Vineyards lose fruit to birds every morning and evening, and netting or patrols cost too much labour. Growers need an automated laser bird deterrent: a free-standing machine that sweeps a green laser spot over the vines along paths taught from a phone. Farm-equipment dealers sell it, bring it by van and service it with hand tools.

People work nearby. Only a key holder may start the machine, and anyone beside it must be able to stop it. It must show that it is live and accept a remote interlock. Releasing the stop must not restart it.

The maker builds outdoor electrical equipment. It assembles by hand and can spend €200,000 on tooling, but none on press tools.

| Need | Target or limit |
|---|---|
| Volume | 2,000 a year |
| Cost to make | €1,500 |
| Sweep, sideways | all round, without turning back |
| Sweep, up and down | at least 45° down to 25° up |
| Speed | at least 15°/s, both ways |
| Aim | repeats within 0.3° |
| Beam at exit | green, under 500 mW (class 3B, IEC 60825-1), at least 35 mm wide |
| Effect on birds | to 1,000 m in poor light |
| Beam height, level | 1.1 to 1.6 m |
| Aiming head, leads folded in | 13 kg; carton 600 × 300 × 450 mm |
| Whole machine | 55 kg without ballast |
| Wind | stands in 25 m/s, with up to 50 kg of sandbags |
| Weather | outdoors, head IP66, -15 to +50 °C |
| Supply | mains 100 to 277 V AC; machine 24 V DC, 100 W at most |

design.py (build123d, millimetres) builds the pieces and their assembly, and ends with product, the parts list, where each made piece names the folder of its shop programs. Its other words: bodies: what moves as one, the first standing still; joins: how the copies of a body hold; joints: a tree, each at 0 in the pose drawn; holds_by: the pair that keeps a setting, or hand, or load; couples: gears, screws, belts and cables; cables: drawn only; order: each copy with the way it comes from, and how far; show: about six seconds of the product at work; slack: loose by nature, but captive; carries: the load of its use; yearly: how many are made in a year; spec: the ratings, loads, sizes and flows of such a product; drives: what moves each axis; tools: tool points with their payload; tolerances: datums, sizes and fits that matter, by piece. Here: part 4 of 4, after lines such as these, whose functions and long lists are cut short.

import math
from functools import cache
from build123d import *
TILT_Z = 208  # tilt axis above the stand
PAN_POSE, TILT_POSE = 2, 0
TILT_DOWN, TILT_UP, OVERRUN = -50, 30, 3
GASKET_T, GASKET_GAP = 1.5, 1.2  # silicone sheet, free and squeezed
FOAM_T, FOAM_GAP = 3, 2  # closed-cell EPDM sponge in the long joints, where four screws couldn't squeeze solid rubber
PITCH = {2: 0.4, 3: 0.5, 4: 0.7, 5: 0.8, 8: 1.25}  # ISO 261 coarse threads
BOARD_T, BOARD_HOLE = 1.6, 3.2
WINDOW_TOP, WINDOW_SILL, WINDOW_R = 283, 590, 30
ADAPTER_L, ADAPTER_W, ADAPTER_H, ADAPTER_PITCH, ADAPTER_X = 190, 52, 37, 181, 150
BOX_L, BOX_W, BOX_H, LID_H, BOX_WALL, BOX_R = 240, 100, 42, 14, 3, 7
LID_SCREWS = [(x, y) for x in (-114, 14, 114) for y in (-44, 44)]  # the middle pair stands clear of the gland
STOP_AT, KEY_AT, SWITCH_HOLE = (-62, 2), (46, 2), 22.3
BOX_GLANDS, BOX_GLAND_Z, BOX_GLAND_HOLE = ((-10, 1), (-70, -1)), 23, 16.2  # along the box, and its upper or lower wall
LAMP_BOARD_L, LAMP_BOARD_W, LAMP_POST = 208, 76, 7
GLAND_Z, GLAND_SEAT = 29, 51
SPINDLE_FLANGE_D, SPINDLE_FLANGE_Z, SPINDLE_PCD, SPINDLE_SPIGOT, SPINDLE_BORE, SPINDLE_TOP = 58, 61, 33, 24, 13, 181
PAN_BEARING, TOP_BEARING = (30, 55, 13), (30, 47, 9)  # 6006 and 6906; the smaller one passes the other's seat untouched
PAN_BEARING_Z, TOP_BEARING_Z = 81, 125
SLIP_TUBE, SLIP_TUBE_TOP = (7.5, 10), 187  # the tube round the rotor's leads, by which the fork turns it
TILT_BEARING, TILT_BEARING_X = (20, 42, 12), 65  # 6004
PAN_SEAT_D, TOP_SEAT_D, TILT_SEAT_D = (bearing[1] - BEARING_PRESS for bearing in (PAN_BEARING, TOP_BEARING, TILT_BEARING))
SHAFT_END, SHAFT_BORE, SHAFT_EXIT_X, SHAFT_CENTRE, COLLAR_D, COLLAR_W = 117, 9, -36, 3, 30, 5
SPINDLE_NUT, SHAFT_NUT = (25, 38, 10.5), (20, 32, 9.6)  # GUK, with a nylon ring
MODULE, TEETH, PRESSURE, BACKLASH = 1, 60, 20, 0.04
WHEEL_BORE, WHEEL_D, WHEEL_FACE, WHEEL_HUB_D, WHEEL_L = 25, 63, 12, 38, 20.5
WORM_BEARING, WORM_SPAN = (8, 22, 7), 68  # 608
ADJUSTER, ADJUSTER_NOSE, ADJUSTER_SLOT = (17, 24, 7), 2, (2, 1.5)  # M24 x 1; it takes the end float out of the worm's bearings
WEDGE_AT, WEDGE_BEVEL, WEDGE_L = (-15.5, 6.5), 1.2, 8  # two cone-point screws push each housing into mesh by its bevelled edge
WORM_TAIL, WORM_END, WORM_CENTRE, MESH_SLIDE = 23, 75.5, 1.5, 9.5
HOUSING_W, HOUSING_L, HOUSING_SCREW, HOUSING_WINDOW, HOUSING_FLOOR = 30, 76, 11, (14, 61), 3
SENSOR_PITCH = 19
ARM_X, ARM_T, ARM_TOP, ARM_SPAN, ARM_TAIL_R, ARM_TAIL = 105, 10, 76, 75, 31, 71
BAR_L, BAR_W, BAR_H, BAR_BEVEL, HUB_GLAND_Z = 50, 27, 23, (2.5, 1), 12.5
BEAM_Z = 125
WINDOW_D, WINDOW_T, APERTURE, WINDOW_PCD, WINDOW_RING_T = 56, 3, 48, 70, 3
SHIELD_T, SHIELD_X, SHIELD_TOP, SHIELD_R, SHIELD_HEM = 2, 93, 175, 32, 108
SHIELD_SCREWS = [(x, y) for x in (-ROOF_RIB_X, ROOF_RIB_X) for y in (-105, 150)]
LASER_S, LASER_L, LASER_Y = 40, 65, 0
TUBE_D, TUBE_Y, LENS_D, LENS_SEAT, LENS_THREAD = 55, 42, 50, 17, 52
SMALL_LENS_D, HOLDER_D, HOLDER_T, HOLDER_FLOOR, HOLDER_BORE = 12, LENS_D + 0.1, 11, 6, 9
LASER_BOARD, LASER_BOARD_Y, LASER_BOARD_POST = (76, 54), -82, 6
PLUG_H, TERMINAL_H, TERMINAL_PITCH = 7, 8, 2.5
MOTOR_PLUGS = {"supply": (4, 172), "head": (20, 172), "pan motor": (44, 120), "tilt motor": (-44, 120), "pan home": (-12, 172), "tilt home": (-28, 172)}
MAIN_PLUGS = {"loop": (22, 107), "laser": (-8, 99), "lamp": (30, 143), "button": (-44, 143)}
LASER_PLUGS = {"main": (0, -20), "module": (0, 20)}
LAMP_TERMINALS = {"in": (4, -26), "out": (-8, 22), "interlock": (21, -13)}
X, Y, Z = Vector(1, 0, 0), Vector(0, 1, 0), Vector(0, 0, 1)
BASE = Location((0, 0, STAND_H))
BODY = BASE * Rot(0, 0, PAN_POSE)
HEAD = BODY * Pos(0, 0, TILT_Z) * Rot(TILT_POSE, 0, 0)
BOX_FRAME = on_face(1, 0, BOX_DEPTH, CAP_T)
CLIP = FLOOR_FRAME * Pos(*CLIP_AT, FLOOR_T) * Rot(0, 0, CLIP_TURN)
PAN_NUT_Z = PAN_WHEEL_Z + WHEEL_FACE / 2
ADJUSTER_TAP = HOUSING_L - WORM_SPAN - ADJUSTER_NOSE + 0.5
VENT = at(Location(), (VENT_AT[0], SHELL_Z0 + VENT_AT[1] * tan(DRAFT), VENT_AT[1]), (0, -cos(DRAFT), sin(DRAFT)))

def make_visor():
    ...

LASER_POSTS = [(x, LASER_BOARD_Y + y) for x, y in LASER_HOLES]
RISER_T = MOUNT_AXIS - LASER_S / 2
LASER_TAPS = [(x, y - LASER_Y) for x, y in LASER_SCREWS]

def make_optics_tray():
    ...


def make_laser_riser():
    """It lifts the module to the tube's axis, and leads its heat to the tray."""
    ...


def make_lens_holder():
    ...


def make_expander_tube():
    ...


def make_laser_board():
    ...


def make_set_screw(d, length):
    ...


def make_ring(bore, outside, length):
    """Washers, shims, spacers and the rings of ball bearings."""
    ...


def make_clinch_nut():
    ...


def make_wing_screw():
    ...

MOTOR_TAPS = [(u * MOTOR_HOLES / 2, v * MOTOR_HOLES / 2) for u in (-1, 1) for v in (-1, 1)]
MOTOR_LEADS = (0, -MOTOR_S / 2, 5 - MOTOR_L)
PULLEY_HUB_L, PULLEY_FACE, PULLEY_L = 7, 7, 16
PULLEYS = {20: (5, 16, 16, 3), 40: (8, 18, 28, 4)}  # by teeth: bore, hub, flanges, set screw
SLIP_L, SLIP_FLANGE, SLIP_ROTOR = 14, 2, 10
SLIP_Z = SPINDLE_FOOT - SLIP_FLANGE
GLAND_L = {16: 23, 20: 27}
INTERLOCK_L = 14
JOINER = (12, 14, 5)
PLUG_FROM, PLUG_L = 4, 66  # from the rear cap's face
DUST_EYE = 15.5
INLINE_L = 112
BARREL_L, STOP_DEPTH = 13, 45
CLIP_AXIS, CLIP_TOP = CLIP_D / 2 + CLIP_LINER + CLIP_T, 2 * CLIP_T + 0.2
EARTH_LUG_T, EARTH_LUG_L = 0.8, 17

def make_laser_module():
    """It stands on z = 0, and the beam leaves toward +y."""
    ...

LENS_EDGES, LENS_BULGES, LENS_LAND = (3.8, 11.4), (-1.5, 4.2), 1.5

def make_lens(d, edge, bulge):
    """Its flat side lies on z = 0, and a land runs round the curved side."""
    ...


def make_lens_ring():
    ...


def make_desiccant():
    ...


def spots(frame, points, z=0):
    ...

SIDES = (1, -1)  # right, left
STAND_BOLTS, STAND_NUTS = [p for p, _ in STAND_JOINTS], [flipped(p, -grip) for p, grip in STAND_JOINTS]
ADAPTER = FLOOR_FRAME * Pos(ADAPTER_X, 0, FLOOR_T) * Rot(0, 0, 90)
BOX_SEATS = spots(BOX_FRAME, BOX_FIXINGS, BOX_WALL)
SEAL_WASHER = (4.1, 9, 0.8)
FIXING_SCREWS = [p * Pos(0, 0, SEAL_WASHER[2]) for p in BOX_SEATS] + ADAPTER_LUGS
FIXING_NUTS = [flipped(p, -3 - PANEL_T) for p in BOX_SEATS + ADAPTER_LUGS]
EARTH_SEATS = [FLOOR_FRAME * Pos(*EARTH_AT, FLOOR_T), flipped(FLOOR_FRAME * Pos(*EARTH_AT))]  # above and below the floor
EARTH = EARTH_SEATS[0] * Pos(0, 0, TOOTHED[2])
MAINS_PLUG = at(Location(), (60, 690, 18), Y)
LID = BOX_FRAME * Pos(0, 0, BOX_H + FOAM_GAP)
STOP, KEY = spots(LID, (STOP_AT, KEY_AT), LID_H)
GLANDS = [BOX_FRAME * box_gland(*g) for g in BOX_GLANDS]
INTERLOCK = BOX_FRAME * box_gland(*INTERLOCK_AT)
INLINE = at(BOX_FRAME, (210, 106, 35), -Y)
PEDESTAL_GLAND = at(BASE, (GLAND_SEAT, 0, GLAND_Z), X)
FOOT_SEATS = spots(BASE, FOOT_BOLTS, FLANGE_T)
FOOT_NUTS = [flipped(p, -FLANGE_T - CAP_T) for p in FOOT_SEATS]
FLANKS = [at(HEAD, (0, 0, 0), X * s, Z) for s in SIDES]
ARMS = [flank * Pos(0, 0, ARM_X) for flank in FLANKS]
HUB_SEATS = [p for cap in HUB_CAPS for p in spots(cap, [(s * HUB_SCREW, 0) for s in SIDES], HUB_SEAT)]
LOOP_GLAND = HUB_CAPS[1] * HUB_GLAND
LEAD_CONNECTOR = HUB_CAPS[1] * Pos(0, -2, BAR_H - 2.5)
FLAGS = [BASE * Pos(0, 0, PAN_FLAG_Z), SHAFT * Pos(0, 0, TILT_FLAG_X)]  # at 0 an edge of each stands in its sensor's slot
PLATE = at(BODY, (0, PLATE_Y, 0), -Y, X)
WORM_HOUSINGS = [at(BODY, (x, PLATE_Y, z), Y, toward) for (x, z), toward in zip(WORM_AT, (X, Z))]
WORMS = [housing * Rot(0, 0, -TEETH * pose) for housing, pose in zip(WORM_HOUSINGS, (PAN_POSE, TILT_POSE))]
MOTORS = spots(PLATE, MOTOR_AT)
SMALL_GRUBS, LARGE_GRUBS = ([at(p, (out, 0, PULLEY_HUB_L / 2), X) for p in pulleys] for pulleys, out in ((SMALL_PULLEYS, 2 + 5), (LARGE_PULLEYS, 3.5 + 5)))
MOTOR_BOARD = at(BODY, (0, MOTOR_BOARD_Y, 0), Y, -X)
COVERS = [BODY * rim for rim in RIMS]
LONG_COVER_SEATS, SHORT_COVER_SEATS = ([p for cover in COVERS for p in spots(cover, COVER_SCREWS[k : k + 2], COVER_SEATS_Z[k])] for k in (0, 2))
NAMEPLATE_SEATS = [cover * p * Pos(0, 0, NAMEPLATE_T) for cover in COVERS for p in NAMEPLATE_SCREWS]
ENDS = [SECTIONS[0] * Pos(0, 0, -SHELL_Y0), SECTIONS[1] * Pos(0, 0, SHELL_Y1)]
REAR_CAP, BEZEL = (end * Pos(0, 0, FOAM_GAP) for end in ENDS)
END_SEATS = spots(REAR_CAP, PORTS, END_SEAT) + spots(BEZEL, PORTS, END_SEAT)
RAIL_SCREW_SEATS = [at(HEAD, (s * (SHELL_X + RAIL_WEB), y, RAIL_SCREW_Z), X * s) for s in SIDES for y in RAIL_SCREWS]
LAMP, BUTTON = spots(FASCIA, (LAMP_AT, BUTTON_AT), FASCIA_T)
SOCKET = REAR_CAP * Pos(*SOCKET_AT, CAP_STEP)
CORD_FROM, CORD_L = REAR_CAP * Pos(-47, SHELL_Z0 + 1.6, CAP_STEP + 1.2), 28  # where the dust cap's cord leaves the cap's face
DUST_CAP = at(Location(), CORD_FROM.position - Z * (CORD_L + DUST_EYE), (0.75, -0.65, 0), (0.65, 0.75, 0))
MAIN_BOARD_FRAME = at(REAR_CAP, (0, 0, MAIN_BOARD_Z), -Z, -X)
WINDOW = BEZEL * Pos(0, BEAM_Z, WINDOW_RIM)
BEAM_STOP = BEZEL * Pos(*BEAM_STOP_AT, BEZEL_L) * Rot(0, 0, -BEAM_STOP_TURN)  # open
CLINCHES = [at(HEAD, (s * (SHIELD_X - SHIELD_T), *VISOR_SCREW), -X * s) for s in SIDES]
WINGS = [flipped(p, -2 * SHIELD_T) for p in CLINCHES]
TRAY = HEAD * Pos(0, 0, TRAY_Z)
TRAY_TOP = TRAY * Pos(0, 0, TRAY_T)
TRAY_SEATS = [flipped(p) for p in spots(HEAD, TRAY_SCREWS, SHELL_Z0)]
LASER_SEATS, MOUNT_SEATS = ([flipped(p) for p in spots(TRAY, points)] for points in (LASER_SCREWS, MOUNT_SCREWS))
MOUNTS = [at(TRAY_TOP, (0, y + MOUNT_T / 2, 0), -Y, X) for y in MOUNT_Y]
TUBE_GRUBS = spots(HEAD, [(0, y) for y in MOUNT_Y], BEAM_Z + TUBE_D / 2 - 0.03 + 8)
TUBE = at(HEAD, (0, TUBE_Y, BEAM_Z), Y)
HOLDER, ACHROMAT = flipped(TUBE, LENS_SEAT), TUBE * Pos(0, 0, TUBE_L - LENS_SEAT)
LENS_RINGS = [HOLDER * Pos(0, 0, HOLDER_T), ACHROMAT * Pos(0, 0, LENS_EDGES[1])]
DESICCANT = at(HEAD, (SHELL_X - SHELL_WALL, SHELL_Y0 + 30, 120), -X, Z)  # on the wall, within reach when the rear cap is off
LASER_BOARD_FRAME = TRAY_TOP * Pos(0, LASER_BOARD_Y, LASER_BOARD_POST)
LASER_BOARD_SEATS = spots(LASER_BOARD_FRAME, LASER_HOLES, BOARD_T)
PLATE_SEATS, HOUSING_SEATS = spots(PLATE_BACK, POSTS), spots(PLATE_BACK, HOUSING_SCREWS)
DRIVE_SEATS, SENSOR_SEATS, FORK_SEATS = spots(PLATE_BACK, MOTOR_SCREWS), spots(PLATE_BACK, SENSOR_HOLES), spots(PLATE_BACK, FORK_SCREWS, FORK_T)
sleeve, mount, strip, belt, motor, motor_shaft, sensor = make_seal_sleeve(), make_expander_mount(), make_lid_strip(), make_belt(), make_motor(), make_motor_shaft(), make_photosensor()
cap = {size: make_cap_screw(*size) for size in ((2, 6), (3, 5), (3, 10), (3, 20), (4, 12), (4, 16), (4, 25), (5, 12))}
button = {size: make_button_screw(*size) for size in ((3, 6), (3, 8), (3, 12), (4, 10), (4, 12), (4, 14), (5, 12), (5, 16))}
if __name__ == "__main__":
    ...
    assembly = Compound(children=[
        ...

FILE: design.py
        *[p * button[4, 12] for p in spots(HEAD, SHIELD_SCREWS, SHIELD_TOP)],  # Shield screw
        HEAD * make_visor(),  # Visor-1
        *[p * make_clinch_nut() for p in CLINCHES],  # Clinch nut

        *[p * make_wing_screw() for p in WINGS],  # Wing screw
        TRAY * make_optics_tray(),  # Optics tray-1
        *[p * Pos(0, 0, SEAL_WASHER[2]) * button[4, 14] for p in TRAY_SEATS],  # Tray screw
        TRAY_TOP * Pos(0, LASER_Y, 0) * make_laser_riser(),  # Laser riser-1
        TRAY_TOP * Pos(0, LASER_Y, RISER_T) * make_laser_module(),  # Laser module-1
        *[p * cap[3, 20] for p in LASER_SEATS],  # Laser screw
        *[p * mount for p in MOUNTS],  # Expander mount
        *[p * cap[4, 12] for p in MOUNT_SEATS],  # Mount screw
        TUBE * make_expander_tube(),  # Expander tube-1
        *[p * make_set_screw(4, 8) for p in TUBE_GRUBS],  # Tube screw
        HOLDER * make_lens_holder(),  # Lens holder-1
        HOLDER * Pos(0, 0, HOLDER_FLOOR) * make_lens(SMALL_LENS_D, LENS_EDGES[0], LENS_BULGES[0]),  # Diverging lens-1
        ACHROMAT * make_lens(LENS_D, LENS_EDGES[1], LENS_BULGES[1]),  # Collimating lens-1
        *[p * make_lens_ring() for p in LENS_RINGS],  # Lens ring
        LASER_BOARD_FRAME * make_laser_board(),  # Laser board-1
        *[p * make_ring(3.2, 6, LASER_BOARD_POST) for p in spots(TRAY_TOP, LASER_POSTS)],  # Board spacer
        *[p * button[3, 12] for p in LASER_BOARD_SEATS],  # Laser board screw
        DESICCANT * make_desiccant(),  # Desiccant-1
    ])


# ================================================================ product
def point(frame, *xyz):
    return [round(v, 3) for v in (frame * Pos(*xyz)).position] if xyz else point(frame, 0, 0, 0)


def way(frame, direction=Z):
    return [round(v, 5) for v in (frame * Pos(direction)).position - frame.position]


def every(name, count=2, first=1):
    return [f"{name}-{k}" for k in range(first, first + count)]


def one_each(*names, copy=1):
    return [f"{name}-{copy}" for name in names]


def all_of(count, *names):
    return [copy for name in names for copy in every(name, count)]


def put(names, frame, direction, travel):
    return {"put": [names] if isinstance(names, str) else names, "from": way(frame, direction), "travel": travel}


def led_in(names, frame, *moves):
    """A step along several straight moves, from the piece's place outward."""
    return {"put": [names] if isinstance(names, str) else names, "path": [way(frame, move) for move in moves]}


def driven(name, places, travel, first=1):
    """Each copy comes in along the axis of its own place."""
    return [put(f"{name}-{k}", place, Z, travel) for k, place in enumerate(places, first)]


def from_inside(name, places):
    """Each nut is led in through the stand's left window, and from the stand's middle to its bolt."""
    middle = (BASE * Pos(0, 0, -(WINDOW_TOP + WINDOW_SILL) / 2)).position
    return [led_in(f"{name}-{k}", Location(), way(p, Z * 25), middle - Vector(point(p, 0, 0, 25)), X * -400) for k, p in enumerate(places, 1)]


def group(name, first, *steps):
    return {"group": name, "steps": [{"put": [first]}, *steps]}


def made(material, finish, *names, **more):
    return {name: {"folder": name.lower().replace(" ", "_"), "material": material, "finish": finish, **more} for name in names}


def standard(size, *names, finish="stainless steel"):
    return {name: {"bought": size, "finish": finish} for name in names}


def unit(title, material, finish, grams, *threads):
    return {"bought": title, "material": material, "finish": finish, "grams": grams, **({"threads": list(threads)} if threads else {})}


def thread(male, d, pitch, z0, z1, xy=(0, 0)):
    return {"male": male, "d": d, "pitch": pitch, "from": [*xy, z0], "to": [*xy, z1]}


def pulley_unit(teeth, grams):
    bore, hub, _, screw = PULLEYS[teeth]
    tap = {"male": False, "d": screw, "pitch": PITCH[screw], "from": [bore / 2, 0, PULLEY_HUB_L / 2], "to": [hub / 2, 0, PULLEY_HUB_L / 2]}
    return unit(f"timing pulley GT2, {teeth} teeth, 6 mm belt, bore {bore}", "aluminium 6061", "aluminium", grams, tap)


def cable(d, *legs, finish="black rubber"):
    """Each leg is a body, a frame, and the cable's places in that frame: (x, y, z), or (x, y, z, direction) where its direction is given."""
    stations = [(body, frame, p) for body, frame, *places in legs for p in places]
    points = [Vector(point(frame, *p[:3])) for _, frame, p in stations]
    along = lambda k: way(Location(), ((points[k + 1] - points[k]).normalized() + (points[k] - points[k - 1]).normalized()).normalized())
    return {"d": d, "finish": finish, "through": [[body, list(points[k]), way(frame, p[3]) if len(p) > 3 else along(k)]
        for k, (body, frame, p) in enumerate(stations)]}


def round_edge(body, board, plug, out, d):
    """A lead's last leg: from behind a board, round the edge that lies toward out, into a plug."""
    top, r = Vector(*plug, BOARD_T + PLUG_H), 3.2 * d
    return body, board, (*(top + out * 2 * r - Z * 12), Z), (*(top + out * 2 * r), Z), (*(top + out * r + Z * r), -out), (*top, -Z)


LIGHT_GREY, STAND_BLUE, BLACK, BOX_GREY = "#c3c5c8 paint", "#263441 paint", "#141416 plastic", "#9aa0b0 plastic"
STOP_BUTTON = "emergency stop button 22 mm, 40 mm head, pull release, 2 NC, 24 V 10 A, IP66"
KEY_SWITCH = "key switch 22 mm, off, on and start, sprung back from start to on, key out at off only, 2 contacts (on and start; start only), 24 V 10 A, IP66, with two keys"
STEPPER = "hybrid stepper motor NEMA 17, 42 x 40, 1.8 deg, 24 V 1.2 A, 0.42 N m"
SLIP = "capsule slip ring 12.5 mm with flange, 6 ways, 2 A each"
POWER_BUTTON = "panel push button 12 mm, momentary, raised, IP67, 2 A"
LOOP_SOCKET = "circular panel socket M20, 5 pins, 5 A, IP68, with dust cap"
INTERLOCK_SOCKET = "circular panel socket M12, 2 pins, 4 A, IP67"
PILOT_LAMP = "panel indicator lamp 16 mm, LED, 24 V DC 0.3 W, amber, IP67"
BREATHER = "pressure-equalising membrane vent M12 x 1.5, IP68"
P_CLIP = "P-clip 7 mm, band 12 wide, rubber-lined steel, M5"
AXES = ("pan", "tilt")

PIECES = {
    **made("mild steel S235", STAND_BLUE, "Stand cap", "End panel", "Side panel", "End leg", "Side leg", "Ballast floor"),
    **made("aluminium A380", LIGHT_GREY, "Pedestal", "Body core", "Body cover", "Arm", "Hub cap", "Cable hub cap"),
    **made("aluminium A380", "#2a2b2d paint", "Bezel"),
    **made("aluminium 6063-T6", LIGHT_GREY, "Shell"),
    **made("aluminium 6063-T6", "#141416 paint", "Rail", "Notched rail"),
    **made("aluminium 5052-H32", LIGHT_GREY, "Sun shield", "Visor"),
    **made("aluminium 5052-H32", "aluminium", "Optics tray"),
    **made("aluminium 5052-H32", "black anodised aluminium", "Beam stop"),
    **made("aluminium 6061-T6", "aluminium", "Worm housing", "Expander mount", "Laser riser"),
    **made("aluminium 6061-T6", "black anodised aluminium", "Expander tube", "Lens holder", "Seal carrier"),
    **made("stainless steel 303", "stainless steel", "Spindle", "Tilt shaft", "Seal sleeve"),
    **made("stainless steel 304", "stainless steel", "Pedestal hatch", "Home flag", "Slip ring fork", "Window ring"),
    **made("stainless steel 304", "#2e3032 paint", "Nameplate"),
    **made("free-cutting steel 11SMnPb30", "blackened steel", "Inner spacer", "Wheel spacer", "Tilt spacer"),
    **made("structural steel S355", "zinc steel", "Drive plate"),
    **made("case-hardening steel 16MnCr5", "ground steel", "Worm"),
    **made("brass C360", "brass", "Bearing adjuster"),
    **made("PC", BLACK, "Rear cap", "Rear panel"),
    **made("PC", BOX_GREY, "Stop box", "Lid strip"),
    **made("PC", "clear", "Stop box lid"),
    **made("silicone", "grey rubber", "Hub gasket", "Window gasket"),
    **made("foam", "black foam", "Stop box gasket", "Hatch gasket", "Cover gasket", "End gasket"),
    **made("FR4", "green plastic", "Motor board", "Main board", "Laser board"),
    **made("FR4", "yellow plastic", "Lamp board"),
    **standard("ISO4017 M8x20", "Stand bolt"),
    **standard("ISO4017 M8x30", "Foot bolt"),
    **standard("ISO7040 M8", "Stand nut", "Foot nut"),
    **standard("ISO10511 M4", "Fixing nut"),
    **standard("ISO7040 M5", "Clip nut", "Earth nut"),
    **standard("ISO7089 M8", "Foot washer"),
    **standard("ISO4762 M2x6", "Slip ring screw"),
    **standard("ISO4762 M3x10", "Carrier screw", "Hub screw", "Plate screw with thread lock"),
    **standard("ISO4762 M3x20", "Laser screw"),
    **standard("ISO4762 M3x5", "Stop screw"),
    **standard("ISO4762 M4x12", "Mount screw", "Upper cover screw"),
    **standard("ISO4762 M4x16", "End screw"),
    **standard("ISO4762 M4x25", "Lower cover screw"),
    **standard("ISO4762 M5x12", "Spindle screw with thread lock"),
    **standard("ISO7380 M3x6", "Fork screw", "Nameplate screw"),
    **standard("ISO7380 M3x8", "Hatch screw", "Board screw", "Window screw", "Drive screw with thread lock"),
    **standard("ISO7380 M3x8", "Sensor screw with nylon patch"),  # liquid thread lock would crack the sensor's polycarbonate
    **standard("ISO7380 M3x12", "Laser board screw"),
    **standard("ISO7380 M4x10", "Housing screw with thread lock"),
    **standard("ISO7380 M4x12", "Fixing screw", "Shield screw"),
    **standard("ISO7380 M4x14", "Tray screw"),
    **standard("ISO7380 M5x12", "Clip screw", "Earth stud"),
    **standard("ISO7380 M5x16", "Rail bolt with thread lock"),
    **standard("ISO10642 M4x12", "Rail screw", finish="black stainless steel"),
    **standard("ISO4026 M3x5", "Motor pulley screw with thread lock"),
    **standard("ISO4026 M4x5", "Worm pulley screw with thread lock"),
    **standard("ISO4026 M4x8", "Tube screw"),
    **standard("TAPPING 3.5x16", "Lid screw"),
    **standard("TAPPING 2.9x9.5", "Post screw"),
    **standard("ISO2338 4x10", "Rail dowel"),
    **standard("CLINCH M4", "Clinch nut"),
    **standard("BEARING 6004", "Tilt bearing inner", "Tilt bearing outer", finish="steel"),
    **standard("BEARING 608", "Worm bearing inner", "Worm bearing outer", finish="steel"),
    **standard("ORING 52.5x1.5", "Carrier O-ring", finish="black rubber"),
    **standard("ORING 48x1.5", "Seat O-ring", finish="black rubber"),
    **standard("ORING 27x1.5", "Sleeve O-ring", finish="black rubber"),
    **standard("MAGNET 6x3", "Encoder magnet", finish="nickel"),  # magnetised across its diameter
    "Worm wheel": unit("throated worm wheel, module 1, 60 teeth, right hand, for a one-start worm of 16 pitch diameter, bore 25 with keyway, CuSn12",
        "phosphor bronze", "bronze", 295),
    "Wedge screw with thread lock": unit("set screw ISO 4027 M4 x 8, cone point, stainless", "stainless steel 304", "stainless steel", 0.5,
        thread(True, 4, 0.7, 2, WEDGE_L)),
    "Earth washer": unit("toothed lock washer DIN 6798 A, M5, stainless", "stainless steel 304", "stainless steel", 0.2),
    "Cover screw seal": unit("bonded seal M4, 4.1 x 7.2 x 1, stainless with nitrile lip", "stainless steel 304", "stainless steel", 0.2),
    "Compression limiter": unit("flanged compression limiter M4, 6 x 6, flange 8, stainless", "stainless steel 303", "stainless steel", 0.9),
    "Earth lug": unit("crimped ring terminal M5, 1.5 mm2, tinned copper", "copper", "tin", 0.9),
    "Lead bush": unit("flanged bush 6 x 8 x 7, flange 12, nylon", "pa6", "white plastic", 0.3),
    "Lead clip band": unit(P_CLIP, "zinc steel", "zinc steel", 4.7),
    "Lead clip liner": {**unit(P_CLIP, "rubber", "black rubber", 0.8), "flexible": True},
    "Pan bearing inner": unit("ball bearing 6006-2RS, 30 x 55 x 13", "bearing steel", "steel", 44),
    "Pan bearing outer": unit("ball bearing 6006-2RS, 30 x 55 x 13", "bearing steel", "steel", 72),
    "Upper pan bearing inner": unit("ball bearing 6906-2RS, 30 x 47 x 9", "bearing steel", "steel", 17),
    "Upper pan bearing outer": unit("ball bearing 6906-2RS, 30 x 47 x 9", "bearing steel", "steel", 33),
    "Pan seal": unit("rotary shaft seal 40 x 62 x 7, type AS, nbr", "rubber", "black rubber", 27),
    "Tilt seal": unit("rotary shaft seal 25 x 47 x 7, type AS, nbr", "rubber", "black rubber", 17),
    "Spindle nut": unit("self-locking slotted bearing nut GUK M25 x 1.5, 38 x 10.5, nylon ring", "steel", "zinc steel", 40, thread(False, 25, 1.5, 0, SPINDLE_NUT[2])),
    "Shaft nut": unit("self-locking slotted bearing nut GUK M20 x 1, 32 x 9.6, nylon ring", "steel", "zinc steel", 27, thread(False, 20, 1, 0, SHAFT_NUT[2])),
    "Wheel key": unit("parallel key DIN6885 A 6 x 6 x 20, steel C45", "steel C45", "bright steel", 5.3),
    "Parallel key": unit("parallel key DIN6885 A 6 x 6 x 14, steel C45", "steel C45", "bright steel", 3.6),
    "Sealing washer": unit("sealing washer M4, 4.1 x 9 x 0.8, nylon", "pa6", "white plastic", 0.05),
    "Wing screw": unit("wing screw M4 x 8, DIN 316, stainless", "stainless steel 304", "stainless steel", 3.3, thread(True, 4, 0.7, -8, 0)),
    "Beam stop spring": unit("wave spring washer 4.3 x 8, 1 high when squeezed, stainless", "stainless steel 304", "stainless steel", 0.1),
    "Beam stop screw with thread lock": unit("shoulder screw, shoulder 4 x 3, thread M3 x 5, head 7, stainless", "stainless steel 304",
        "stainless steel", 1.1, thread(True, 3, 0.5, -5, 0)),
    "Shield spacer": unit("aluminium round spacer M4 x 5, plain, outside 8", "aluminium", "aluminium", 0.5),
    "Board spacer": unit("aluminium round spacer M3 x 6, plain, outside 6", "aluminium", "aluminium", 0.3),
    "Motor stator": unit(STEPPER, "laminated steel", "black paint", 276, *[thread(False, 3, 0.5, 0, -4.5, p) for p in MOTOR_TAPS]),
    "Motor rotor": unit(STEPPER, "stainless steel 303", "ground steel", 4),
    "Motor pulley": pulley_unit(20, 6),
    "Worm pulley": pulley_unit(40, 15),
    "Belt": {**unit("timing belt round-tooth 2 mm, 6 wide, endless, 150 long, 75 teeth", "rubber", "black rubber", 1.2), "flexible": True},
    "Slip ring stator": unit(SLIP, "pa6", BLACK, 8),
    "Slip ring rotor": unit(SLIP, "pa6", BLACK, 2),
    "Slip ring tube": unit("polyurethane tube 10 x 7.5, cut to length", "TPE", "blue plastic", 5.7),
    "Home sensor": unit("slotted photosensor 3.3 V, 6 mm slot, tapped flange", "pc", BLACK, 3,
        *[thread(False, 3, 0.5, 0, 4, (s * SENSOR_PITCH / 2, 0)) for s in SIDES]),
    "Mains adapter": unit("mains adapter 100-277 V AC to 24 V DC, 100 W, IP67, fused, with earth lead", "plastic, potted", BLACK, 650),
    "Mains plug": unit("moulded mains plug CEE 7/7 of the adapter's three-core lead", "pvc", BLACK, 45),
    "Stop button collar": unit(STOP_BUTTON, "pa6", "#f0b400 plastic", 14, thread(True, 22, 1.5, -BARREL_L, 0)),
    "Stop button head": unit(STOP_BUTTON, "pa6", "#e01820 plastic", 14),
    "Stop button nut": unit(STOP_BUTTON, "pa6", "grey plastic", 3, thread(False, 22, 1.5, 0, 5)),
    "Stop button contacts": unit(STOP_BUTTON, "pa6", "grey plastic", 28),
    "Key switch barrel": unit(KEY_SWITCH, "zinc alloy", "chrome", 25, thread(True, 22, 1.5, -BARREL_L, -2)),
    "Key switch lock": unit(KEY_SWITCH, "brass", "nickel", 18),
    "Key switch nut": unit(KEY_SWITCH, "pa6", "grey plastic", 3, thread(False, 22, 1.5, 0, 5)),
    "Key switch contacts": unit(KEY_SWITCH, "pa6", "grey plastic", 28),
    "Spare key": unit("second key of the key switch", "brass", "nickel", 7),
    "Key ring": unit("split key ring, 19 mm", "spring steel", "nickel", 0.7),
    "Cable gland": unit("dome cable gland M16 x 1.5, black nylon, for 4.5 to 10 mm, IP68", "pa6", BLACK, 6.4, thread(True, 16, 1.5, -8, 0)),
    "Gland nut": unit("dome cable gland M16 x 1.5, black nylon, for 4.5 to 10 mm, IP68", "pa6", BLACK, 1.3, thread(False, 16, 1.5, 0, 4)),
    "Pedestal gland": unit("dome cable gland M20 x 1.5, black nylon, for 6 to 10 mm, IP68", "pa6", BLACK, 13, thread(True, 20, 1.5, -8, 0)),
    "Inline connector": unit("circular inline connector pair, 2 pins, 10 A, IP68", "pa6", BLACK, 40),
    "Interlock socket": unit(INTERLOCK_SOCKET, "pa6", BLACK, 5, thread(True, 12, 1, -INTERLOCK_L, 0), thread(True, 12, 1, 3, 11)),
    "Interlock socket nut": unit(INTERLOCK_SOCKET, "brass", "nickel", 2, thread(False, 12, 1, 0, 3)),
    "Interlock plug": unit("circular shorting plug M12, 2 pins, IP67", "pa6", BLACK, 5, thread(False, 12, 1, 0, 7)),
    "Lead connector": unit("wire-to-wire connector pair, 2 mm pitch, 5 ways, 2 A, latching", "pa6", "white plastic", 1.2),
    "Loop socket": unit(LOOP_SOCKET, "pa6", BLACK, 12, thread(True, 20, 1, -15, 0), thread(True, 20, 1, 3, 14)),
    "Loop socket nut": unit(LOOP_SOCKET, "pa6", BLACK, 1, thread(False, 20, 1, 0, 4)),
    "Dust cap": unit("dust cap M20 on a cord, for the circular socket", "pa6", BLACK, 5),
    "Loop plug": unit("circular cable plug M20, 5 pins, 5 A, IP68", "pa6", BLACK, 28, thread(False, 20, 1, 0, 14 - PLUG_FROM)),
    "Pilot lamp": unit(PILOT_LAMP, "pc", "#ffa010 plastic", 8, thread(True, 16, 1, -26, 0)),
    "Pilot lamp nut": unit(PILOT_LAMP, "brass", "nickel", 2.4, thread(False, 16, 1, 0, 2.5)),
    "Power button body": unit(POWER_BUTTON, "pa6", BLACK, 4, thread(True, 12, 0.75, -12, 0)),
    "Power button knob": unit(POWER_BUTTON, "pa6", BLACK, 0.6),
    "Power button nut": unit(POWER_BUTTON, "brass", "nickel", 1.1, thread(False, 12, 0.75, 0, 3)),
    "Vent": unit(BREATHER, "pa6", BLACK, 2, thread(True, 12, 1.5, -8, 0)),
    "Vent nut": unit(BREATHER, "pa6", BLACK, 0.5, thread(False, 12, 1.5, 0, 2.8)),
    "Window": unit("glass window 56 x 3, anti-reflection coated for 520 nm", "glass", "clear", 18),
    "Laser module": unit("diode laser module 520 nm, 490 mW light, 12 V 6 W, with focusing barrel, driver and TTL input", "aluminium",
        "black anodised aluminium", 210, *[thread(False, 3, 0.5, 0, 7, p) for p in LASER_TAPS]),
    "Diverging lens": unit("singlet lens 12 mm, plano-concave, f -18 mm, glass", "glass", "clear", 0.9),
    "Collimating lens": unit("achromatic lens 50 mm, f 150 mm, glass", "glass", "clear", 68),
    "Lens ring": unit("lens retaining ring M52 x 1", "aluminium", "black anodised aluminium", 3, thread(True, LENS_THREAD, 1, 0, 3)),
    "Desiccant": unit("silica gel pack 10 g, self-adhesive", "paper", "white plastic", 10),
}
for name, threads in {
    "Spindle": [thread(True, WHEEL_BORE, 1.5, PAN_NUT_Z - 1, SPINDLE_TOP)],
    "Tilt shaft": [thread(True, TILT_BEARING[0], 1, s * (ARM_X - 1), s * SHAFT_END) for s in SIDES],
    "Worm housing": [thread(False, ADJUSTER[1], 1, HOUSING_L, HOUSING_L - ADJUSTER_TAP)],
    "Bearing adjuster": [thread(True, ADJUSTER[1], 1, ADJUSTER_NOSE, ADJUSTER[2])],
}.items():
    PIECES[name]["threads"] = threads

PAN_PIECES = [
    *one_each("Body core", "Seal carrier", "Carrier O-ring", "Pan seal", "Pan bearing outer", "Upper pan bearing outer", "Drive plate", "Motor board"),
    *one_each("Slip ring rotor", "Slip ring tube", "Slip ring fork"), "Vent-2", *every("Cover screw seal", 8), *every("Wedge screw with thread lock", 4),
    *all_of(2, "Tilt bearing outer", "Tilt seal", "Worm housing", "Bearing adjuster", "Motor stator", "Belt", "Home sensor"),
    *all_of(2, "Body cover", "Cover gasket", "Nameplate", "Stop screw", "Fork screw"),
    *all_of(4, "Carrier screw", "Worm bearing outer", "Plate screw with thread lock", "Board screw", "Nameplate screw", "Lower cover screw",
        "Upper cover screw"),
    *every("Housing screw with thread lock", len(HOUSING_SEATS)), *every("Drive screw with thread lock", len(DRIVE_SEATS)),
        *every("Sensor screw with nylon patch", len(SENSOR_SEATS)),
]
TILT_PIECES = [
    *one_each("Tilt shaft", "Lead bush", "Tilt spacer", "Hub cap", "Cable hub cap", "Shell", "Bezel", "Window", "Window ring", "Sun shield", "Visor"),
    *one_each("Rear cap", "Rear panel", "Pilot lamp", "Pilot lamp nut", "Power button body", "Power button nut", "Main board"),
    *one_each("Loop socket", "Loop socket nut", "Loop plug", "Vent", "Vent nut", "Lead connector", "Rail", "Notched rail", "Rail dowel"),
    *one_each("Optics tray", "Laser riser", "Laser module", "Expander tube", "Lens holder", "Diverging lens", "Collimating lens", "Laser board", "Desiccant"),
    *all_of(2, "Tilt bearing inner", "Seal sleeve", "Sleeve O-ring", "Arm", "Parallel key", "Shaft nut", "Hub gasket", "End gasket", "Window gasket"),
    *all_of(2, "Clinch nut", "Wing screw", "Expander mount", "Tube screw", "Lens ring"),
    *all_of(4, "Hub screw", "Rail screw", "Shield spacer", "Shield screw", "Tray screw", "Laser screw", "Mount screw", "Board spacer", "Laser board screw"),
    *every("Post screw", 4, 7), *every("Window screw", 4), *every("Rail bolt with thread lock", 6), *all_of(8, "End screw", "Compression limiter"),
    *every("Sealing washer", 4, 5), "Wheel key-2", "Home flag-2", "Worm wheel-2", "Cable gland-3",
    *one_each("Beam stop spring", "Beam stop screw with thread lock"),
]


def bearing(name, copy):
    return one_each(f"{name} bearing inner", f"{name} bearing outer", copy=copy)


def drive_steps(k):
    """Worm, motor and belt of one axis: the worm passes its wheel to one side, and then slides into mesh.

    The wedge screws push it home in the wheel's throat and go back a sixth of a turn, which leaves 0.08 of backlash; then the housing is screwed tight.
    """
    n, axis, worm = k + 1, AXES[k], WORMS[k]
    return [
        group(f"{axis} worm", f"Worm-{n}", put(bearing("Worm", 2 * n - 1), worm, -Z, 35), put(bearing("Worm", 2 * n), worm, Z, 20),
            put(f"Encoder magnet-{n}", worm, Z, 10)),
        group(f"{axis} worm unit", f"Worm housing-{n}", put(f"Bearing adjuster-{n}", worm, Z, 15), put(f"@{axis} worm", worm, -Z, 90)),
        led_in(f"@{axis} worm unit", WORM_HOUSINGS[k], X * -MESH_SLIDE, Z * 200),
        put(every("Housing screw with thread lock", 4, 4 * n - 3), PLATE, Z, 90),
        put(every("Wedge screw with thread lock", 2, 2 * n - 1), PLATE, Z, 90),
        put(one_each("Motor stator", "Motor rotor", copy=n), PLATE, -Z, 200),
        put(every("Drive screw with thread lock", 4, 4 * n - 3), PLATE, Z, 90),
        group(f"{axis} motor pulley", f"Motor pulley-{n}", put(f"Motor pulley screw with thread lock-{n}", SMALL_GRUBS[k], Z, 10)),
        group(f"{axis} worm pulley", f"Worm pulley-{n}", put(f"Worm pulley screw with thread lock-{n}", LARGE_GRUBS[k], Z, 10)),
        put(f"@{axis} motor pulley", PLATE, Z, 90),
        put(f"@{axis} worm pulley", PLATE, Z, 90),
        {"put": [f"Belt-{n}"], "in_place": "wound"},  # an endless belt: it is slipped on with the motor slid in, whose screws are tightened last
    ]


def lifted(names):
    """A piece goes into the body from behind, and down over the spindle."""
    return led_in(names, BODY, Z * 56, Y * -160)


HEAD_STEPS = [
    put("Vent-2", BODY, -Z, 15),
    put(bearing("Upper pan", 1), BODY, -Z, 70),
    put("Inner spacer-1", BODY, -Z, 60),
    put(bearing("Pan", 1), BODY, -Z, 30),
    group("carrier", "Seal carrier-1", put("Pan seal-1", BODY, -Z, 25), put("Carrier O-ring-1", BODY, Z, 15)),
    put("@carrier", BODY, -Z, 15),
    put(every("Carrier screw", 4), BODY, -Z, 35),
    put("Spindle-1", BASE, -Z, 145),
    led_in("Wheel key-1", BASE, X * 10, Y * -130),
    lifted("Wheel spacer-1"),
    *[group(f"{axis} wheel", f"Worm wheel-{n}", put(f"Home flag-{n}", FLAGS[n - 1], -Z, 10)) for n, axis in enumerate(AXES, 1)],
    lifted("@pan wheel"),
    lifted("Spindle nut-1"),
    put(bearing("Tilt", 1), BODY, X, 35),  # the core then lies on its right flank until the shaft is in, with spacer and wheel stacked on the bearing
    led_in("Tilt spacer-1", BODY, X * -12, Y * -150),
    led_in("@tilt wheel", BODY, X * -4, Y * -160),
    group("shaft", "Tilt shaft-1", put(["Wheel key-2", "Lead bush-1"], HEAD, Z, 15)),  # with its lead, whose housings are clicked on after threading
    put("@shaft", BODY, -X, 225),
    put(bearing("Tilt", 2), BODY, -X, 55),
    *driven("Tilt seal", FLANKS, 45),
    *driven("Seal sleeve", FLANKS, 45),
    *driven("Sleeve O-ring", FLANKS, 35),
    group("plate", "Drive plate-1", put(every("Home sensor"), PLATE, -Z, 10), put(every("Sensor screw with nylon patch", len(SENSOR_SEATS)), PLATE, Z, 15)),
    put("@plate", PLATE, Z, 100),
    put(every("Plate screw with thread lock", 4), PLATE, Z, 90),
    *drive_steps(0),
    *drive_steps(1),
    group("pedestal", "Pedestal-1", put("Pedestal gland-1", PEDESTAL_GLAND, Z, 15), put("Seat O-ring-1", BASE, Z, 10)),
    put("@pedestal", BASE, -Z, 20),
    put(every("Spindle screw with thread lock", 4), BASE, -Z, 70),
    group("slip ring", "Slip ring tube-1", put(one_each("Slip ring stator", "Slip ring rotor"), BASE, -Z, 15)),
    put("@slip ring", BASE, -Z, 200),  # it is renewed the same way, through the hatch
    put(every("Slip ring screw", 3), BASE, -Z, 60),
    put("Hatch gasket-1", BASE, -Z, 15),
    put("Pedestal hatch-1", BASE, -Z, 15),
    put(every("Hatch screw", 4), BASE, -Z, 20),
    put("Slip ring fork-1", PLATE, Z, 130),
    put(every("Fork screw"), PLATE, Z, 90),
    put("Motor board-1", BODY, Y, 80),
    put(every("Board screw", 4), BODY, Y, 90),
    *driven("Cover gasket", COVERS, 30),
    *driven("Body cover", COVERS, 40),
    *driven("Cover screw seal", LONG_COVER_SEATS + SHORT_COVER_SEATS, 60),
    *driven("Lower cover screw", LONG_COVER_SEATS, 50),
    *driven("Upper cover screw", SHORT_COVER_SEATS, 60),
    *driven("Nameplate", NAMEPLATE_SEATS[::2], 15),
    *driven("Nameplate screw", NAMEPLATE_SEATS, 20),
    put(every("Stop screw"), BODY, -X, 15),
    *[led_in(f"Parallel key-{n}", flank, X * 10, Z * 30) for n, flank in enumerate(FLANKS, 1)],
    *driven("Arm", ARMS, 35),
    *driven("Shaft nut", ARMS, 15),
    *driven("Hub gasket", ARMS, 15),
    put("Hub cap-1", ARMS[0], Z, 15),
    group("loop cap", "Cable hub cap-1", put("Cable gland-3", LOOP_GLAND, Z, 15), put("Lead connector-1", ARMS[1], -Z, 25)),
    put("@loop cap", ARMS[1], Z, 20),  # it comes with the finished loop, and plugs onto the shaft's lead
    *driven("Hub screw", HUB_SEATS, 35),
    put("Rail dowel-1", HEAD, Z, 15),
    group(
        "housing", "Shell-1",
        group("expander", "Expander tube-1", put("Lens holder-1", HOLDER, Z, 25), put("Diverging lens-1", HOLDER, Z, 20),
            put("Collimating lens-1", ACHROMAT, Z, 25), *driven("Lens ring", LENS_RINGS, 15)),
        group(
            "optics", "Optics tray-1",
            put(["Laser riser-1", *every("Expander mount"), *every("Board spacer", 4)], TRAY, Z, 20),
            put("Laser module-1", TRAY, Z, 60),
            put(every("Laser screw", 4) + every("Mount screw", 4), TRAY, -Z, 30),
            put("@expander", TUBE, Z, 130),
            put(every("Tube screw"), TRAY, Z, 20),
            put("Laser board-1", TRAY, Z, 50),
            put(every("Laser board screw", 4), TRAY, Z, 50),
        ),
        put("@optics", HEAD, -Y, 330),
        led_in("Desiccant-1", HEAD, X * -3, Y * -70),
        put(every("Sealing washer", 4, 5), HEAD, -Z, 10),
        put(every("Tray screw", 4), HEAD, -Z, 20),
        *driven("End gasket", ENDS, 15),
        group("bezel", "Bezel-1", *[put(name, BEZEL, -Z, 60) for name in ("Window gasket-1", "Window-1", "Window gasket-2", "Window ring-1",
            every("Window screw", 4))],
            *[put(name, BEZEL, Z, 15) for name in one_each("Beam stop", "Beam stop spring", "Beam stop screw with thread lock")]),
        put("@bezel", BEZEL, Z, 15),
        group(
            "rear cap", "Rear cap-1",
            put("Rear panel-1", REAR_CAP, Z, 10),
            put("Pilot lamp-1", REAR_CAP, Z, 35),
            put(one_each("Power button body", "Power button knob"), REAR_CAP, Z, 30),
            put("Loop socket-1", REAR_CAP, Z, 70),
            put(one_each("Pilot lamp nut", "Power button nut", "Loop socket nut"), REAR_CAP, -Z, 125),
            put("Vent-1", REAR_CAP * VENT, Z, 15),
            led_in("Vent nut-1", REAR_CAP, Y * 14, Z * -60),
            put("Main board-1", REAR_CAP, -Z, 70),
            put(every("Post screw", 4, 7), REAR_CAP, -Z, 80),
        ),
        put("@rear cap", REAR_CAP, Z, 15),
        *driven("Compression limiter", END_SEATS, 130),
        *driven("End screw", END_SEATS, 130),
        put("Rail-1", FLANKS[0], Z, 30),
        put("Notched rail-1", FLANKS[1], Z, 30),
        *driven("Rail screw", RAIL_SCREW_SEATS, 40),
        put(every("Shield spacer", 4), HEAD, Z, 10),
        group("shield", "Sun shield-1", *driven("Clinch nut", CLINCHES, 10)),
        put("@shield", HEAD, Z, 70),
        put(every("Shield screw", 4), HEAD, Z, 30),
        put("Visor-1", HEAD, Z, 80),
        *driven("Wing screw", WINGS, 20),
    ),
    put("@housing", HEAD, Z, 30),
    put(every("Rail bolt with thread lock", 6), HEAD, Z, 125),
    put("Loop plug-1", SOCKET, Z, 60),
    {"put": ["Dust cap-1"], "in_place": "tied"},
]

ORDER = [
    {"put": ["Ballast floor-1"]},
    put(one_each("Lead clip band", "Lead clip liner"), BASE, Z, 20),
    *driven("Earth washer", EARTH_SEATS, 10),
    put("Earth lug-1", BASE, Z, 20),
    put(one_each("Clip screw", "Earth stud"), BASE, Z, 20),
    put(one_each("Clip nut", "Earth nut"), BASE, -Z, 20),
    *[put(f"{('End', 'Side')[face % 2]} panel-{face // 2 + 1}", BASE * Rot(0, 0, 90 * face), -Y, 400) for face in range(4)],
    *[put(f"{('End', 'Side')[face % 2]} leg-{face // 2 + 1}", BASE * Rot(0, 0, 90 * face), X - Y, 100) for face in range(4)],
    put("Stand cap-1", BASE, Z, 60),
    *driven("Stand bolt", STAND_BOLTS, 30),
    *from_inside("Stand nut", STAND_NUTS[:20]),
    *driven("Stand nut", STAND_NUTS[20:], 25, 21),
    led_in("Mains adapter-1", BASE, Z * 120, X * 400),
    put("Stop box-1", BOX_FRAME, Z, 20),
    *driven("Sealing washer", BOX_SEATS, 45),
    *driven("Fixing screw", FIXING_SCREWS, 60),
    *from_inside("Fixing nut", FIXING_NUTS[:4]),
    *driven("Fixing nut", FIXING_NUTS[4:], 20, 5),
    *driven("Cable gland", GLANDS, 15),
    *[led_in(f"Gland nut-{k}", BOX_FRAME, Y * side * -8, Z * 45) for k, (_, side) in enumerate(BOX_GLANDS, 1)],
    put("Interlock socket-1", INTERLOCK, Z, 20),
    led_in("Interlock socket nut-1", Location(), way(INTERLOCK, Z * -INTERLOCK_L), way(BOX_FRAME, Z * 45)),
    put("Interlock plug-1", INTERLOCK, Z, 15),
    group(
        "lid", "Stop box lid-1",
        put(every("Lid strip"), LID, Z, 10),
        put(one_each("Stop button collar", "Stop button head"), LID, Z, 20),
        put(one_each("Key switch barrel", "Key switch lock"), LID, Z, 20),
        put(one_each("Stop button nut", "Key switch nut"), LID, -Z, 20),
        put("Lamp board-1", LID, -Z, 15),
        put(every("Post screw", 6), LID, -Z, 20),
        put(one_each("Stop button contacts", "Key switch contacts"), LID, -Z, 15),
    ),
    put("Stop box gasket-1", LID, Z, 10),
    put("@lid", LID, Z, 45),
    put(every("Lid screw", len(LID_SCREWS)), LID, Z, 35),
    put("Spare key-1", BASE, X, 80),
    {"put": ["Key ring-1"], "in_place": "opened"},
    group("head", "Body core-1", *HEAD_STEPS),
    put("@head", BASE, Z, 30),
    *driven("Foot washer", FOOT_SEATS, 10),
    *driven("Foot bolt", FOOT_SEATS, 35),
    *from_inside("Foot nut", FOOT_NUTS),
    put("Inline connector-1", BASE, X, 150),
    put("Mains plug-1", BASE, Z, 100),
]

# Supply rails
# 100 to 277 V: plug > clip > mains adapter, which has its own fuse; the earth core goes on to the stand's stud.
# 24 V, 4 A: mains adapter > stop button > key switch > lamp board's relay > inline connector > slip ring (three ways a pole) > motor board, fused at 3 A.
#   Stop button and key switch lie in the feed, so that each cuts the motors and the laser. The relay drops with them, or when the remote
#   interlock opens; only a pulse through the key's second contact, which closes in the sprung start position alone, pulls it in again,
#   so neither pulling the button out nor the mains' return restarts anything.
# 24 V, 1.2 A a phase: pan and tilt motor, each from its own driver on the motor board, by a four-core lead.
# 3.3 V, 0.6 A, from the motor board's converter: controller, the two angle sensors on its back, and the two home sensors by three-core leads.
# 24 V, 1 A, with RS-485 and the beam's permit: motor board > tilt shaft > connector in the hub cap > loop > main board, which feeds the pilot lamp and reads the power button.
# 3.3 V, 0.6 A, from the main board's converter: radio module, clock and accelerometer.
# 12 V, 0.5 A, from the laser board's converter, which the main board's watchdog enables: laser module, with its TTL line.
ON_TERMINAL, ON_PLUG = BOX_H + FOAM_GAP + LID_H - BOX_WALL - LAMP_POST - BOARD_T - TERMINAL_H, BOARD_T + PLUG_H
CONTACT_Z, FEED_X, OUT_X = BOX_H + FOAM_GAP + LID_H - STOP_DEPTH + 8, BOX_GLANDS[1][0], BOX_GLANDS[0][0]
LOOP_X = -(ARM_X + GASKET_GAP + HUB_GLAND_Z)
CABLES = [
    cable(7, ("stand", MAINS_PLUG, (0, 0, 0, -Z)), ("stand", BASE, (85, 600, -995), (170, 440, -985), (215, 350, -860), (212, 334, -700)),
          ("stand", CLIP, (0, 15, CLIP_AXIS, -Y), (0, -15, CLIP_AXIS, -Y)), ("stand", BASE, (122, 240, -630), (145, 150, -624)),
          ("stand", ADAPTER, (ADAPTER_L / 2 - 12, 0, 18, -X))),
    cable(3, ("stand", ADAPTER, (ADAPTER_L / 2 - 12, -12, 18, X), (ADAPTER_L / 2 + 22, -12, 8)), ("stand", EARTH, (-EARTH_LUG_L, 0, 2, X)),
        finish="green and yellow plastic"),
    cable(6, ("stand", ADAPTER, (12 - ADAPTER_L / 2, 0, 18, -X)), ("stand", BASE, (165, -122, -590), (205, -60, -505)),
          ("stand", BOX_FRAME, (-45, -232, -16), (-68, -135, 10), (FEED_X, -78, BOX_GLAND_Z, Y), (FEED_X, -40, BOX_GLAND_Z, Y))),
    cable(2, ("stand", BOX_FRAME, (FEED_X, -40, BOX_GLAND_Z, Y), (STOP_AT[0] - 5, STOP_AT[1] - 15, CONTACT_Z, Y)), finish="red plastic"),
    cable(2, ("stand", BOX_FRAME, (STOP_AT[0] - 5, STOP_AT[1] + 15, CONTACT_Z, Y), (-56, 31, 18), (0, 0, 12), (30, -28, 18),
        (KEY_AT[0] - 5, KEY_AT[1] - 15, CONTACT_Z, Y)), finish="red plastic"),
    cable(2, ("stand", BOX_FRAME, (KEY_AT[0] - 5, KEY_AT[1] + 15, CONTACT_Z, Y), (31, 30, 21), (12, -12, 24),
        (LAMP_TERMINALS["in"][0] + TERMINAL_PITCH, LAMP_TERMINALS["in"][1], ON_TERMINAL, Z)), finish="red plastic"),
    cable(1.5, ("stand", BOX_FRAME, (STOP_AT[0] - 5, STOP_AT[1] - 15, CONTACT_Z, -Y), (-55, -35, 14), (0, -33, 10), (42, -33, 14),
        (KEY_AT[0] + 5, KEY_AT[1] - 15, CONTACT_Z, Y)), finish="orange plastic"),
    cable(1.5, ("stand", BOX_FRAME, (KEY_AT[0] + 5, KEY_AT[1] + 15, CONTACT_Z, Y), (36, 36, 15), (6, -8, 19),
        (*LAMP_TERMINALS["in"], ON_TERMINAL, Z)), finish="orange plastic"),
    *[cable(1.5, ("stand", INTERLOCK, (s * TERMINAL_PITCH / 2, 0, -INTERLOCK_L, -Z)), ("stand", BOX_FRAME, (44, -26 + s, 28 + 2 * s),
        (LAMP_TERMINALS["interlock"][0] + s * TERMINAL_PITCH / 2, LAMP_TERMINALS["interlock"][1], ON_TERMINAL, Z)), finish="blue plastic") for s in SIDES],
    cable(2, ("stand", BOX_FRAME, (FEED_X + 2, -40, BOX_GLAND_Z, Y), (-55, -29, 25), (-12, -27, 25),
        (LAMP_TERMINALS["in"][0] - TERMINAL_PITCH, LAMP_TERMINALS["in"][1], ON_TERMINAL, Z))),
    cable(3, ("stand", BOX_FRAME, (*LAMP_TERMINALS["out"], ON_TERMINAL, -Z), (OUT_X, 40, BOX_GLAND_Z, Y))),
    cable(6, ("stand", BOX_FRAME, (OUT_X, 40, BOX_GLAND_Z, Y), (OUT_X, 80, BOX_GLAND_Z, Y), (-6, 125, 28), (14, 157, 30), (62, 171, 30),
        (130, 166, 33), (190, 139, 35)), ("connector", INLINE, (0, 0, 0, Z))),

    cable(8, ("connector", INLINE, (0, 0, INLINE_L, Z)), ("stand", BOX_FRAME, (190, -90, 14), (130, -150, -25), (-20, -190, -70), (-150, -140, -60),
        (-170, -92, -16), (-112, -94, 24), (-40, -112, 34),
          (60, -120, 26), (132, -60, 24), (138, 49, 30), (100, 116, 25)),
          ("stand", BASE, (151, 50, -25), (128, 15, 18), (GLAND_SEAT + GLAND_L[20] + 8, 0, GLAND_Z, -X), (GLAND_SEAT - 10, 0, GLAND_Z, -X))),
    cable(4, ("stand", BASE, (GLAND_SEAT - 10, 0, GLAND_Z, -X), (12, 0, 16, -X), (0, 0, SLIP_Z - SLIP_L, Z))),
    cable(3, ("body", BODY, (0, 0, SLIP_Z + SLIP_ROTOR, Z), (0, 0, SLIP_TUBE_TOP - 3, Z), (0, 9, SLIP_TUBE_TOP + 5, Y)), round_edge("body", MOTOR_BOARD, MOTOR_PLUGS["supply"], Y, 3)),
    *[cable(3, ("body", motor, (*MOTOR_LEADS, -Y), (3 * s, -31, -45, -Z), (6 * s, -17, -64)),
        round_edge("body", MOTOR_BOARD, MOTOR_PLUGS[f"{axis} motor"], X * -s, 3)) for axis, motor, s in zip(AXES, MOTORS, (-1, 1))],
    cable(2, ("body", BODY, (3.5, -34, 151.5, X), (24, -28, 151.5), (33, 0, 151.5), (28, 27, 160)),
        round_edge("body", MOTOR_BOARD, MOTOR_PLUGS["pan home"], Y, 2)),
    cable(2, ("body", BODY, (29.5, -33, TILT_Z - 3.5, -Z), (27, -22, 188), (27, 0, 186)), round_edge("body", MOTOR_BOARD, MOTOR_PLUGS["tilt home"], Y, 2)),
    cable(3, ("body", MOTOR_BOARD, (*MOTOR_PLUGS["head"], ON_PLUG, Z)), ("body", BODY, (-20, 62, 184, Z), (-24, 48, 215), (-30, 24, 246)),
          ("head", HEAD, (SHAFT_EXIT_X, 0, 24, -Z), (SHAFT_EXIT_X + 1, 0, 8, -Z), (SHAFT_EXIT_X - 9, 0, -1.5, -X), (3 - SHAFT_END, 0, 0, -X)),
          ("head", LEAD_CONNECTOR, (4, 8, -7.5), (1, 17, -5, -X), (-3, 13, -3), (0, JOINER[1] / 2, -JOINER[2] / 2, -Y))),
    cable(3, ("head", LEAD_CONNECTOR, (0, -JOINER[1] / 2, -JOINER[2] / 2, -Y)), ("head", HEAD, (LOOP_X, -18, 0, -Y))),
    cable(10, ("head", HEAD, (LOOP_X, -18, 0, -Y), (LOOP_X, -50, 0, -Y), (-112, -125, -23), (-97, -183, -43), (-48, -294, -51), (-38, -378, -61),
        (-34, -415, -39), (-30, -428, 1), (-31, -412, 45), (-44, -352, 86)),
          ("head", SOCKET, (0, 0, PLUG_FROM + PLUG_L, -Z))),
    cable(2, ("head", SOCKET, (8, -11, 1.2, (X - Y).normalized())), ("head", CORD_FROM, (0, 0, 0, -Y)), ("dust cap", DUST_CAP, (0, DUST_EYE, 0, -Y)),
        finish="black cord"),
    cable(4, ("head", SOCKET, (0, 0, -15, -Z), (0, 0, -26, -Z), (19, 0, -45, X)), ("head", MAIN_BOARD_FRAME, (*MAIN_PLUGS["loop"], ON_PLUG, -Z))),
    *[cable(1.5, ("head", place, (1.25 * s, 0, -depth, -Z)), round_edge("head", MAIN_BOARD_FRAME,
        (MAIN_PLUGS[name][0] - 1.25 * s, MAIN_PLUGS[name][1]), Y, 2), finish=finish)
      for name, place, depth in (("lamp", LAMP, 26), ("button", BUTTON, 18)) for s, finish in ((-1, "red plastic"), (1, "black plastic"))],
    cable(3, ("head", MAIN_BOARD_FRAME, (*MAIN_PLUGS["laser"], ON_PLUG, Z)), ("head", HEAD, (5, -145, 108), (1, -115, 122, Y)),
        ("head", LASER_BOARD_FRAME, (*LASER_PLUGS["main"], ON_PLUG, -Z))),
    cable(3, ("head", LASER_BOARD_FRAME, (*LASER_PLUGS["module"], ON_PLUG, Z), (0, 31, 19, Y)), ("head", HEAD, (0, LASER_Y - LASER_L / 2, BEAM_Z + 5, Y))),
]

product = {
    "name": "Automated laser bird deterrent",
    "yearly": 2000,
    "pieces": PIECES,
    "bodies": {
        "stand": ["Stand cap-1"],
        "body": PAN_PIECES,
        "head": TILT_PIECES,
        **{f"{axis} worm": one_each("Worm", "Encoder magnet", "Worm pulley", "Worm pulley screw with thread lock",
            copy=n) + every("Worm bearing inner", 2, 2 * n - 1) for n, axis in enumerate(AXES, 1)},
        **{f"{axis} rotor": one_each("Motor rotor", "Motor pulley", "Motor pulley screw with thread lock", copy=n) for n, axis in enumerate(AXES, 1)},
        "stop button": ["Stop button head-1"],
        "key": one_each("Key switch lock", "Key ring", "Spare key"),
        "connector": ["Inline connector-1"],
        "dust cap": ["Dust cap-1"],
        "power button": ["Power button knob-1"],
        "beam stop": ["Beam stop-1"],
    },
    "joins": [
        *[[name, "Body core-1", "press"] for name in one_each("Pan bearing outer", "Upper pan bearing outer") + every("Tilt bearing outer") + every("Tilt seal")],
        ["Pan seal-1", "Seal carrier-1", "press"],
        *[[f"Worm bearing inner-{k}", f"Worm-{(k + 1) // 2}", "press"] for k in range(1, 5)],
        *[[f"Encoder magnet-{n}", f"Worm-{n}", "glue"] for n in (1, 2)],
        *[[name, "Sun shield-1", "press"] for name in every("Clinch nut")],
        *[[name, "Stop box lid-1", "glue"] for name in every("Lid strip")],
        *[[f"Home flag-{n}", f"Worm wheel-{n}", "glue"] for n in (1, 2)],
        ["Slip ring tube-1", "Slip ring rotor-1", "press"],
        ["Rail dowel-1", "Arm-1", "press"],
        ["Lead connector-1", "Cable hub cap-1", "glue"],
        ["Diverging lens-1", "Lens holder-1", "glue"],
        ["Lead bush-1", "Tilt shaft-1", "press"],
        ["Rear panel-1", "Rear cap-1", "glue"],  # bonded all over, so that no rain runs behind it to the lamp's and the button's holes
        ["Desiccant-1", "Shell-1", "glue"],
        ["Key ring-1", "Key switch lock-1", "linked"],
        ["Spare key-1", "Key ring-1", "linked"],
    ],
    "joints": [
        {"name": "pan", "type": "hinge", "on": "stand", "moves": "body", "at": point(BASE, 0, 0, PAN_BEARING_Z), "axis": [0, 0, 1]},
        {"name": "tilt", "type": "hinge", "on": "body", "moves": "head", "at": point(HEAD), "axis": way(HEAD, X),
            "range": [TILT_DOWN - TILT_POSE, TILT_UP - TILT_POSE]},
        *[{"name": f"{axis} worm", "type": "hinge", "on": "body", "moves": f"{axis} worm", "at": point(p), "axis": way(BODY, Y)}
            for axis, p in zip(AXES, WORMS)],
        *[{"name": f"{axis} rotor", "type": "hinge", "on": "body", "moves": f"{axis} rotor", "at": point(p), "axis": way(BODY, Y)}
            for axis, p in zip(AXES, MOTORS)],
        {"name": "stop button", "type": "slide", "on": "stand", "moves": "stop button", "at": point(STOP), "axis": way(STOP, -Z), "range": [0, 6],
            "holds_by": one_each("Stop button head", "Stop button collar")},
        # The key stays at off, 0, and at on, 45; from start, 90, a spring brings it back to on
        {"name": "key", "type": "hinge", "on": "stand", "moves": "key", "at": point(KEY), "axis": way(KEY), "range": [0, 90],
            "holds_by": one_each("Key switch lock", "Key switch barrel")},
        # The inline connector has no pivot: it hangs on its two leads
        {"name": "connector", "type": "ball", "on": "stand", "moves": "connector", "at": point(INLINE), "axis": way(INLINE), "range": [-5, 5], "slack": True},
        # The dust cap swings on a limp cord, and screws onto the socket when the loop is unplugged
        {"name": "dust cap", "type": "ball", "on": "head", "moves": "dust cap", "at": point(CORD_FROM), "axis": [0, 0, 1], "range": [-50, 50], "slack": True},
        # The power button keeps no setting: a spring inside it brings the knob back
        {"name": "power button", "type": "slide", "on": "head", "moves": "power button", "at": point(BUTTON), "axis": way(BUTTON, -Z),
            "range": [0, 2], "holds_by": one_each("Power button knob", "Power button body")},
        # The beam stop is swung by hand from open, 0, to closed, and the spring washer's friction holds it
        {"name": "beam stop", "type": "hinge", "on": "head", "moves": "beam stop", "at": point(BEAM_STOP), "axis": way(BEAM_STOP),
            "range": [0, 82], "holds_by": one_each("Beam stop", "Beam stop spring")},
    ],
    "couples": [
        {"follows": "pan worm", "drive": "pan", "ratio": -TEETH, "between": one_each("Worm", "Worm wheel")},  # the worm walks round its standing wheel
        {"follows": "tilt worm", "drive": "tilt", "ratio": -TEETH, "between": one_each("Worm", "Worm wheel", copy=2)},
        *[{"follows": f"{axis} rotor", "drive": f"{axis} worm", "between": one_each("Motor pulley", "Worm pulley", copy=n), "belt": f"Belt-{n}"}
            for n, axis in enumerate(AXES, 1)],
    ],
    # Each stepper gives 0.3 N m at 360 rpm to its belt and greased worm, 120 : 1 in all. The worm locks itself, so there is no brake.
    "drives": [{"joint": axis, "by": one_each("Motor stator", "Motor rotor", copy=n), "rated": 8, "peak": 11, "speed": 18} for n, axis in enumerate(AXES, 1)],
    "tools": [{"on": "Window-1", "at": point(WINDOW, 0, 0, GASKET_GAP + WINDOW_T), "payload_kg": 0}],  # the beam leaves here; the head carries nothing but its own housing
    "carries": [{"on": ["Ballast floor-1"], "newtons": 600}],  # sandbags
    "tolerances": {
        "Body core": {"features": [  # N7
            {"at": [0, 0, PAN_BEARING_Z + PAN_BEARING[2] / 2], "d": PAN_SEAT_D, "size": [-0.019, 0.011]},
            {"at": [0, 0, TOP_BEARING_Z + TOP_BEARING[2] / 2], "d": TOP_SEAT_D, "size": [-0.013, 0.012]},
            *[{"at": [s * (TILT_BEARING_X + TILT_BEARING[2] / 2), 0, TILT_Z], "d": TILT_SEAT_D, "size": [-0.013, 0.012], "position": 0.05} for s in SIDES],
        ]},
        "Worm": {"features": [{"at": [0, 0, z], "d": WORM_BEARING[0], "size": "js5"} for z in (WORM_BEARING[2] / 2, WORM_SPAN - WORM_BEARING[2] / 2)]},  # a light press in the 608
    },
    "cables": CABLES,
    "order": ORDER,
    "show": [
        {"light": True, "seconds": 0.4},
        {"move": {"pan": -50, "tilt": -12}, "seconds": 1.4},
        {"move": {"pan": 45, "tilt": -40}, "seconds": 1.8},
        {"move": {"pan": 130, "tilt": 12}, "seconds": 1.6},
        {"move": {"pan": 0, "tilt": 0}, "seconds": 1.6},
    ],
    "spec": {
        "grams": 49000,  # the head's 11 kg, and an estimate of 38 kg for stand, stop box and adapter
        "volts": 24, "watts": 100, "ip": 66, "celsius": [-15, 50], "use": "outdoor",
    },
}
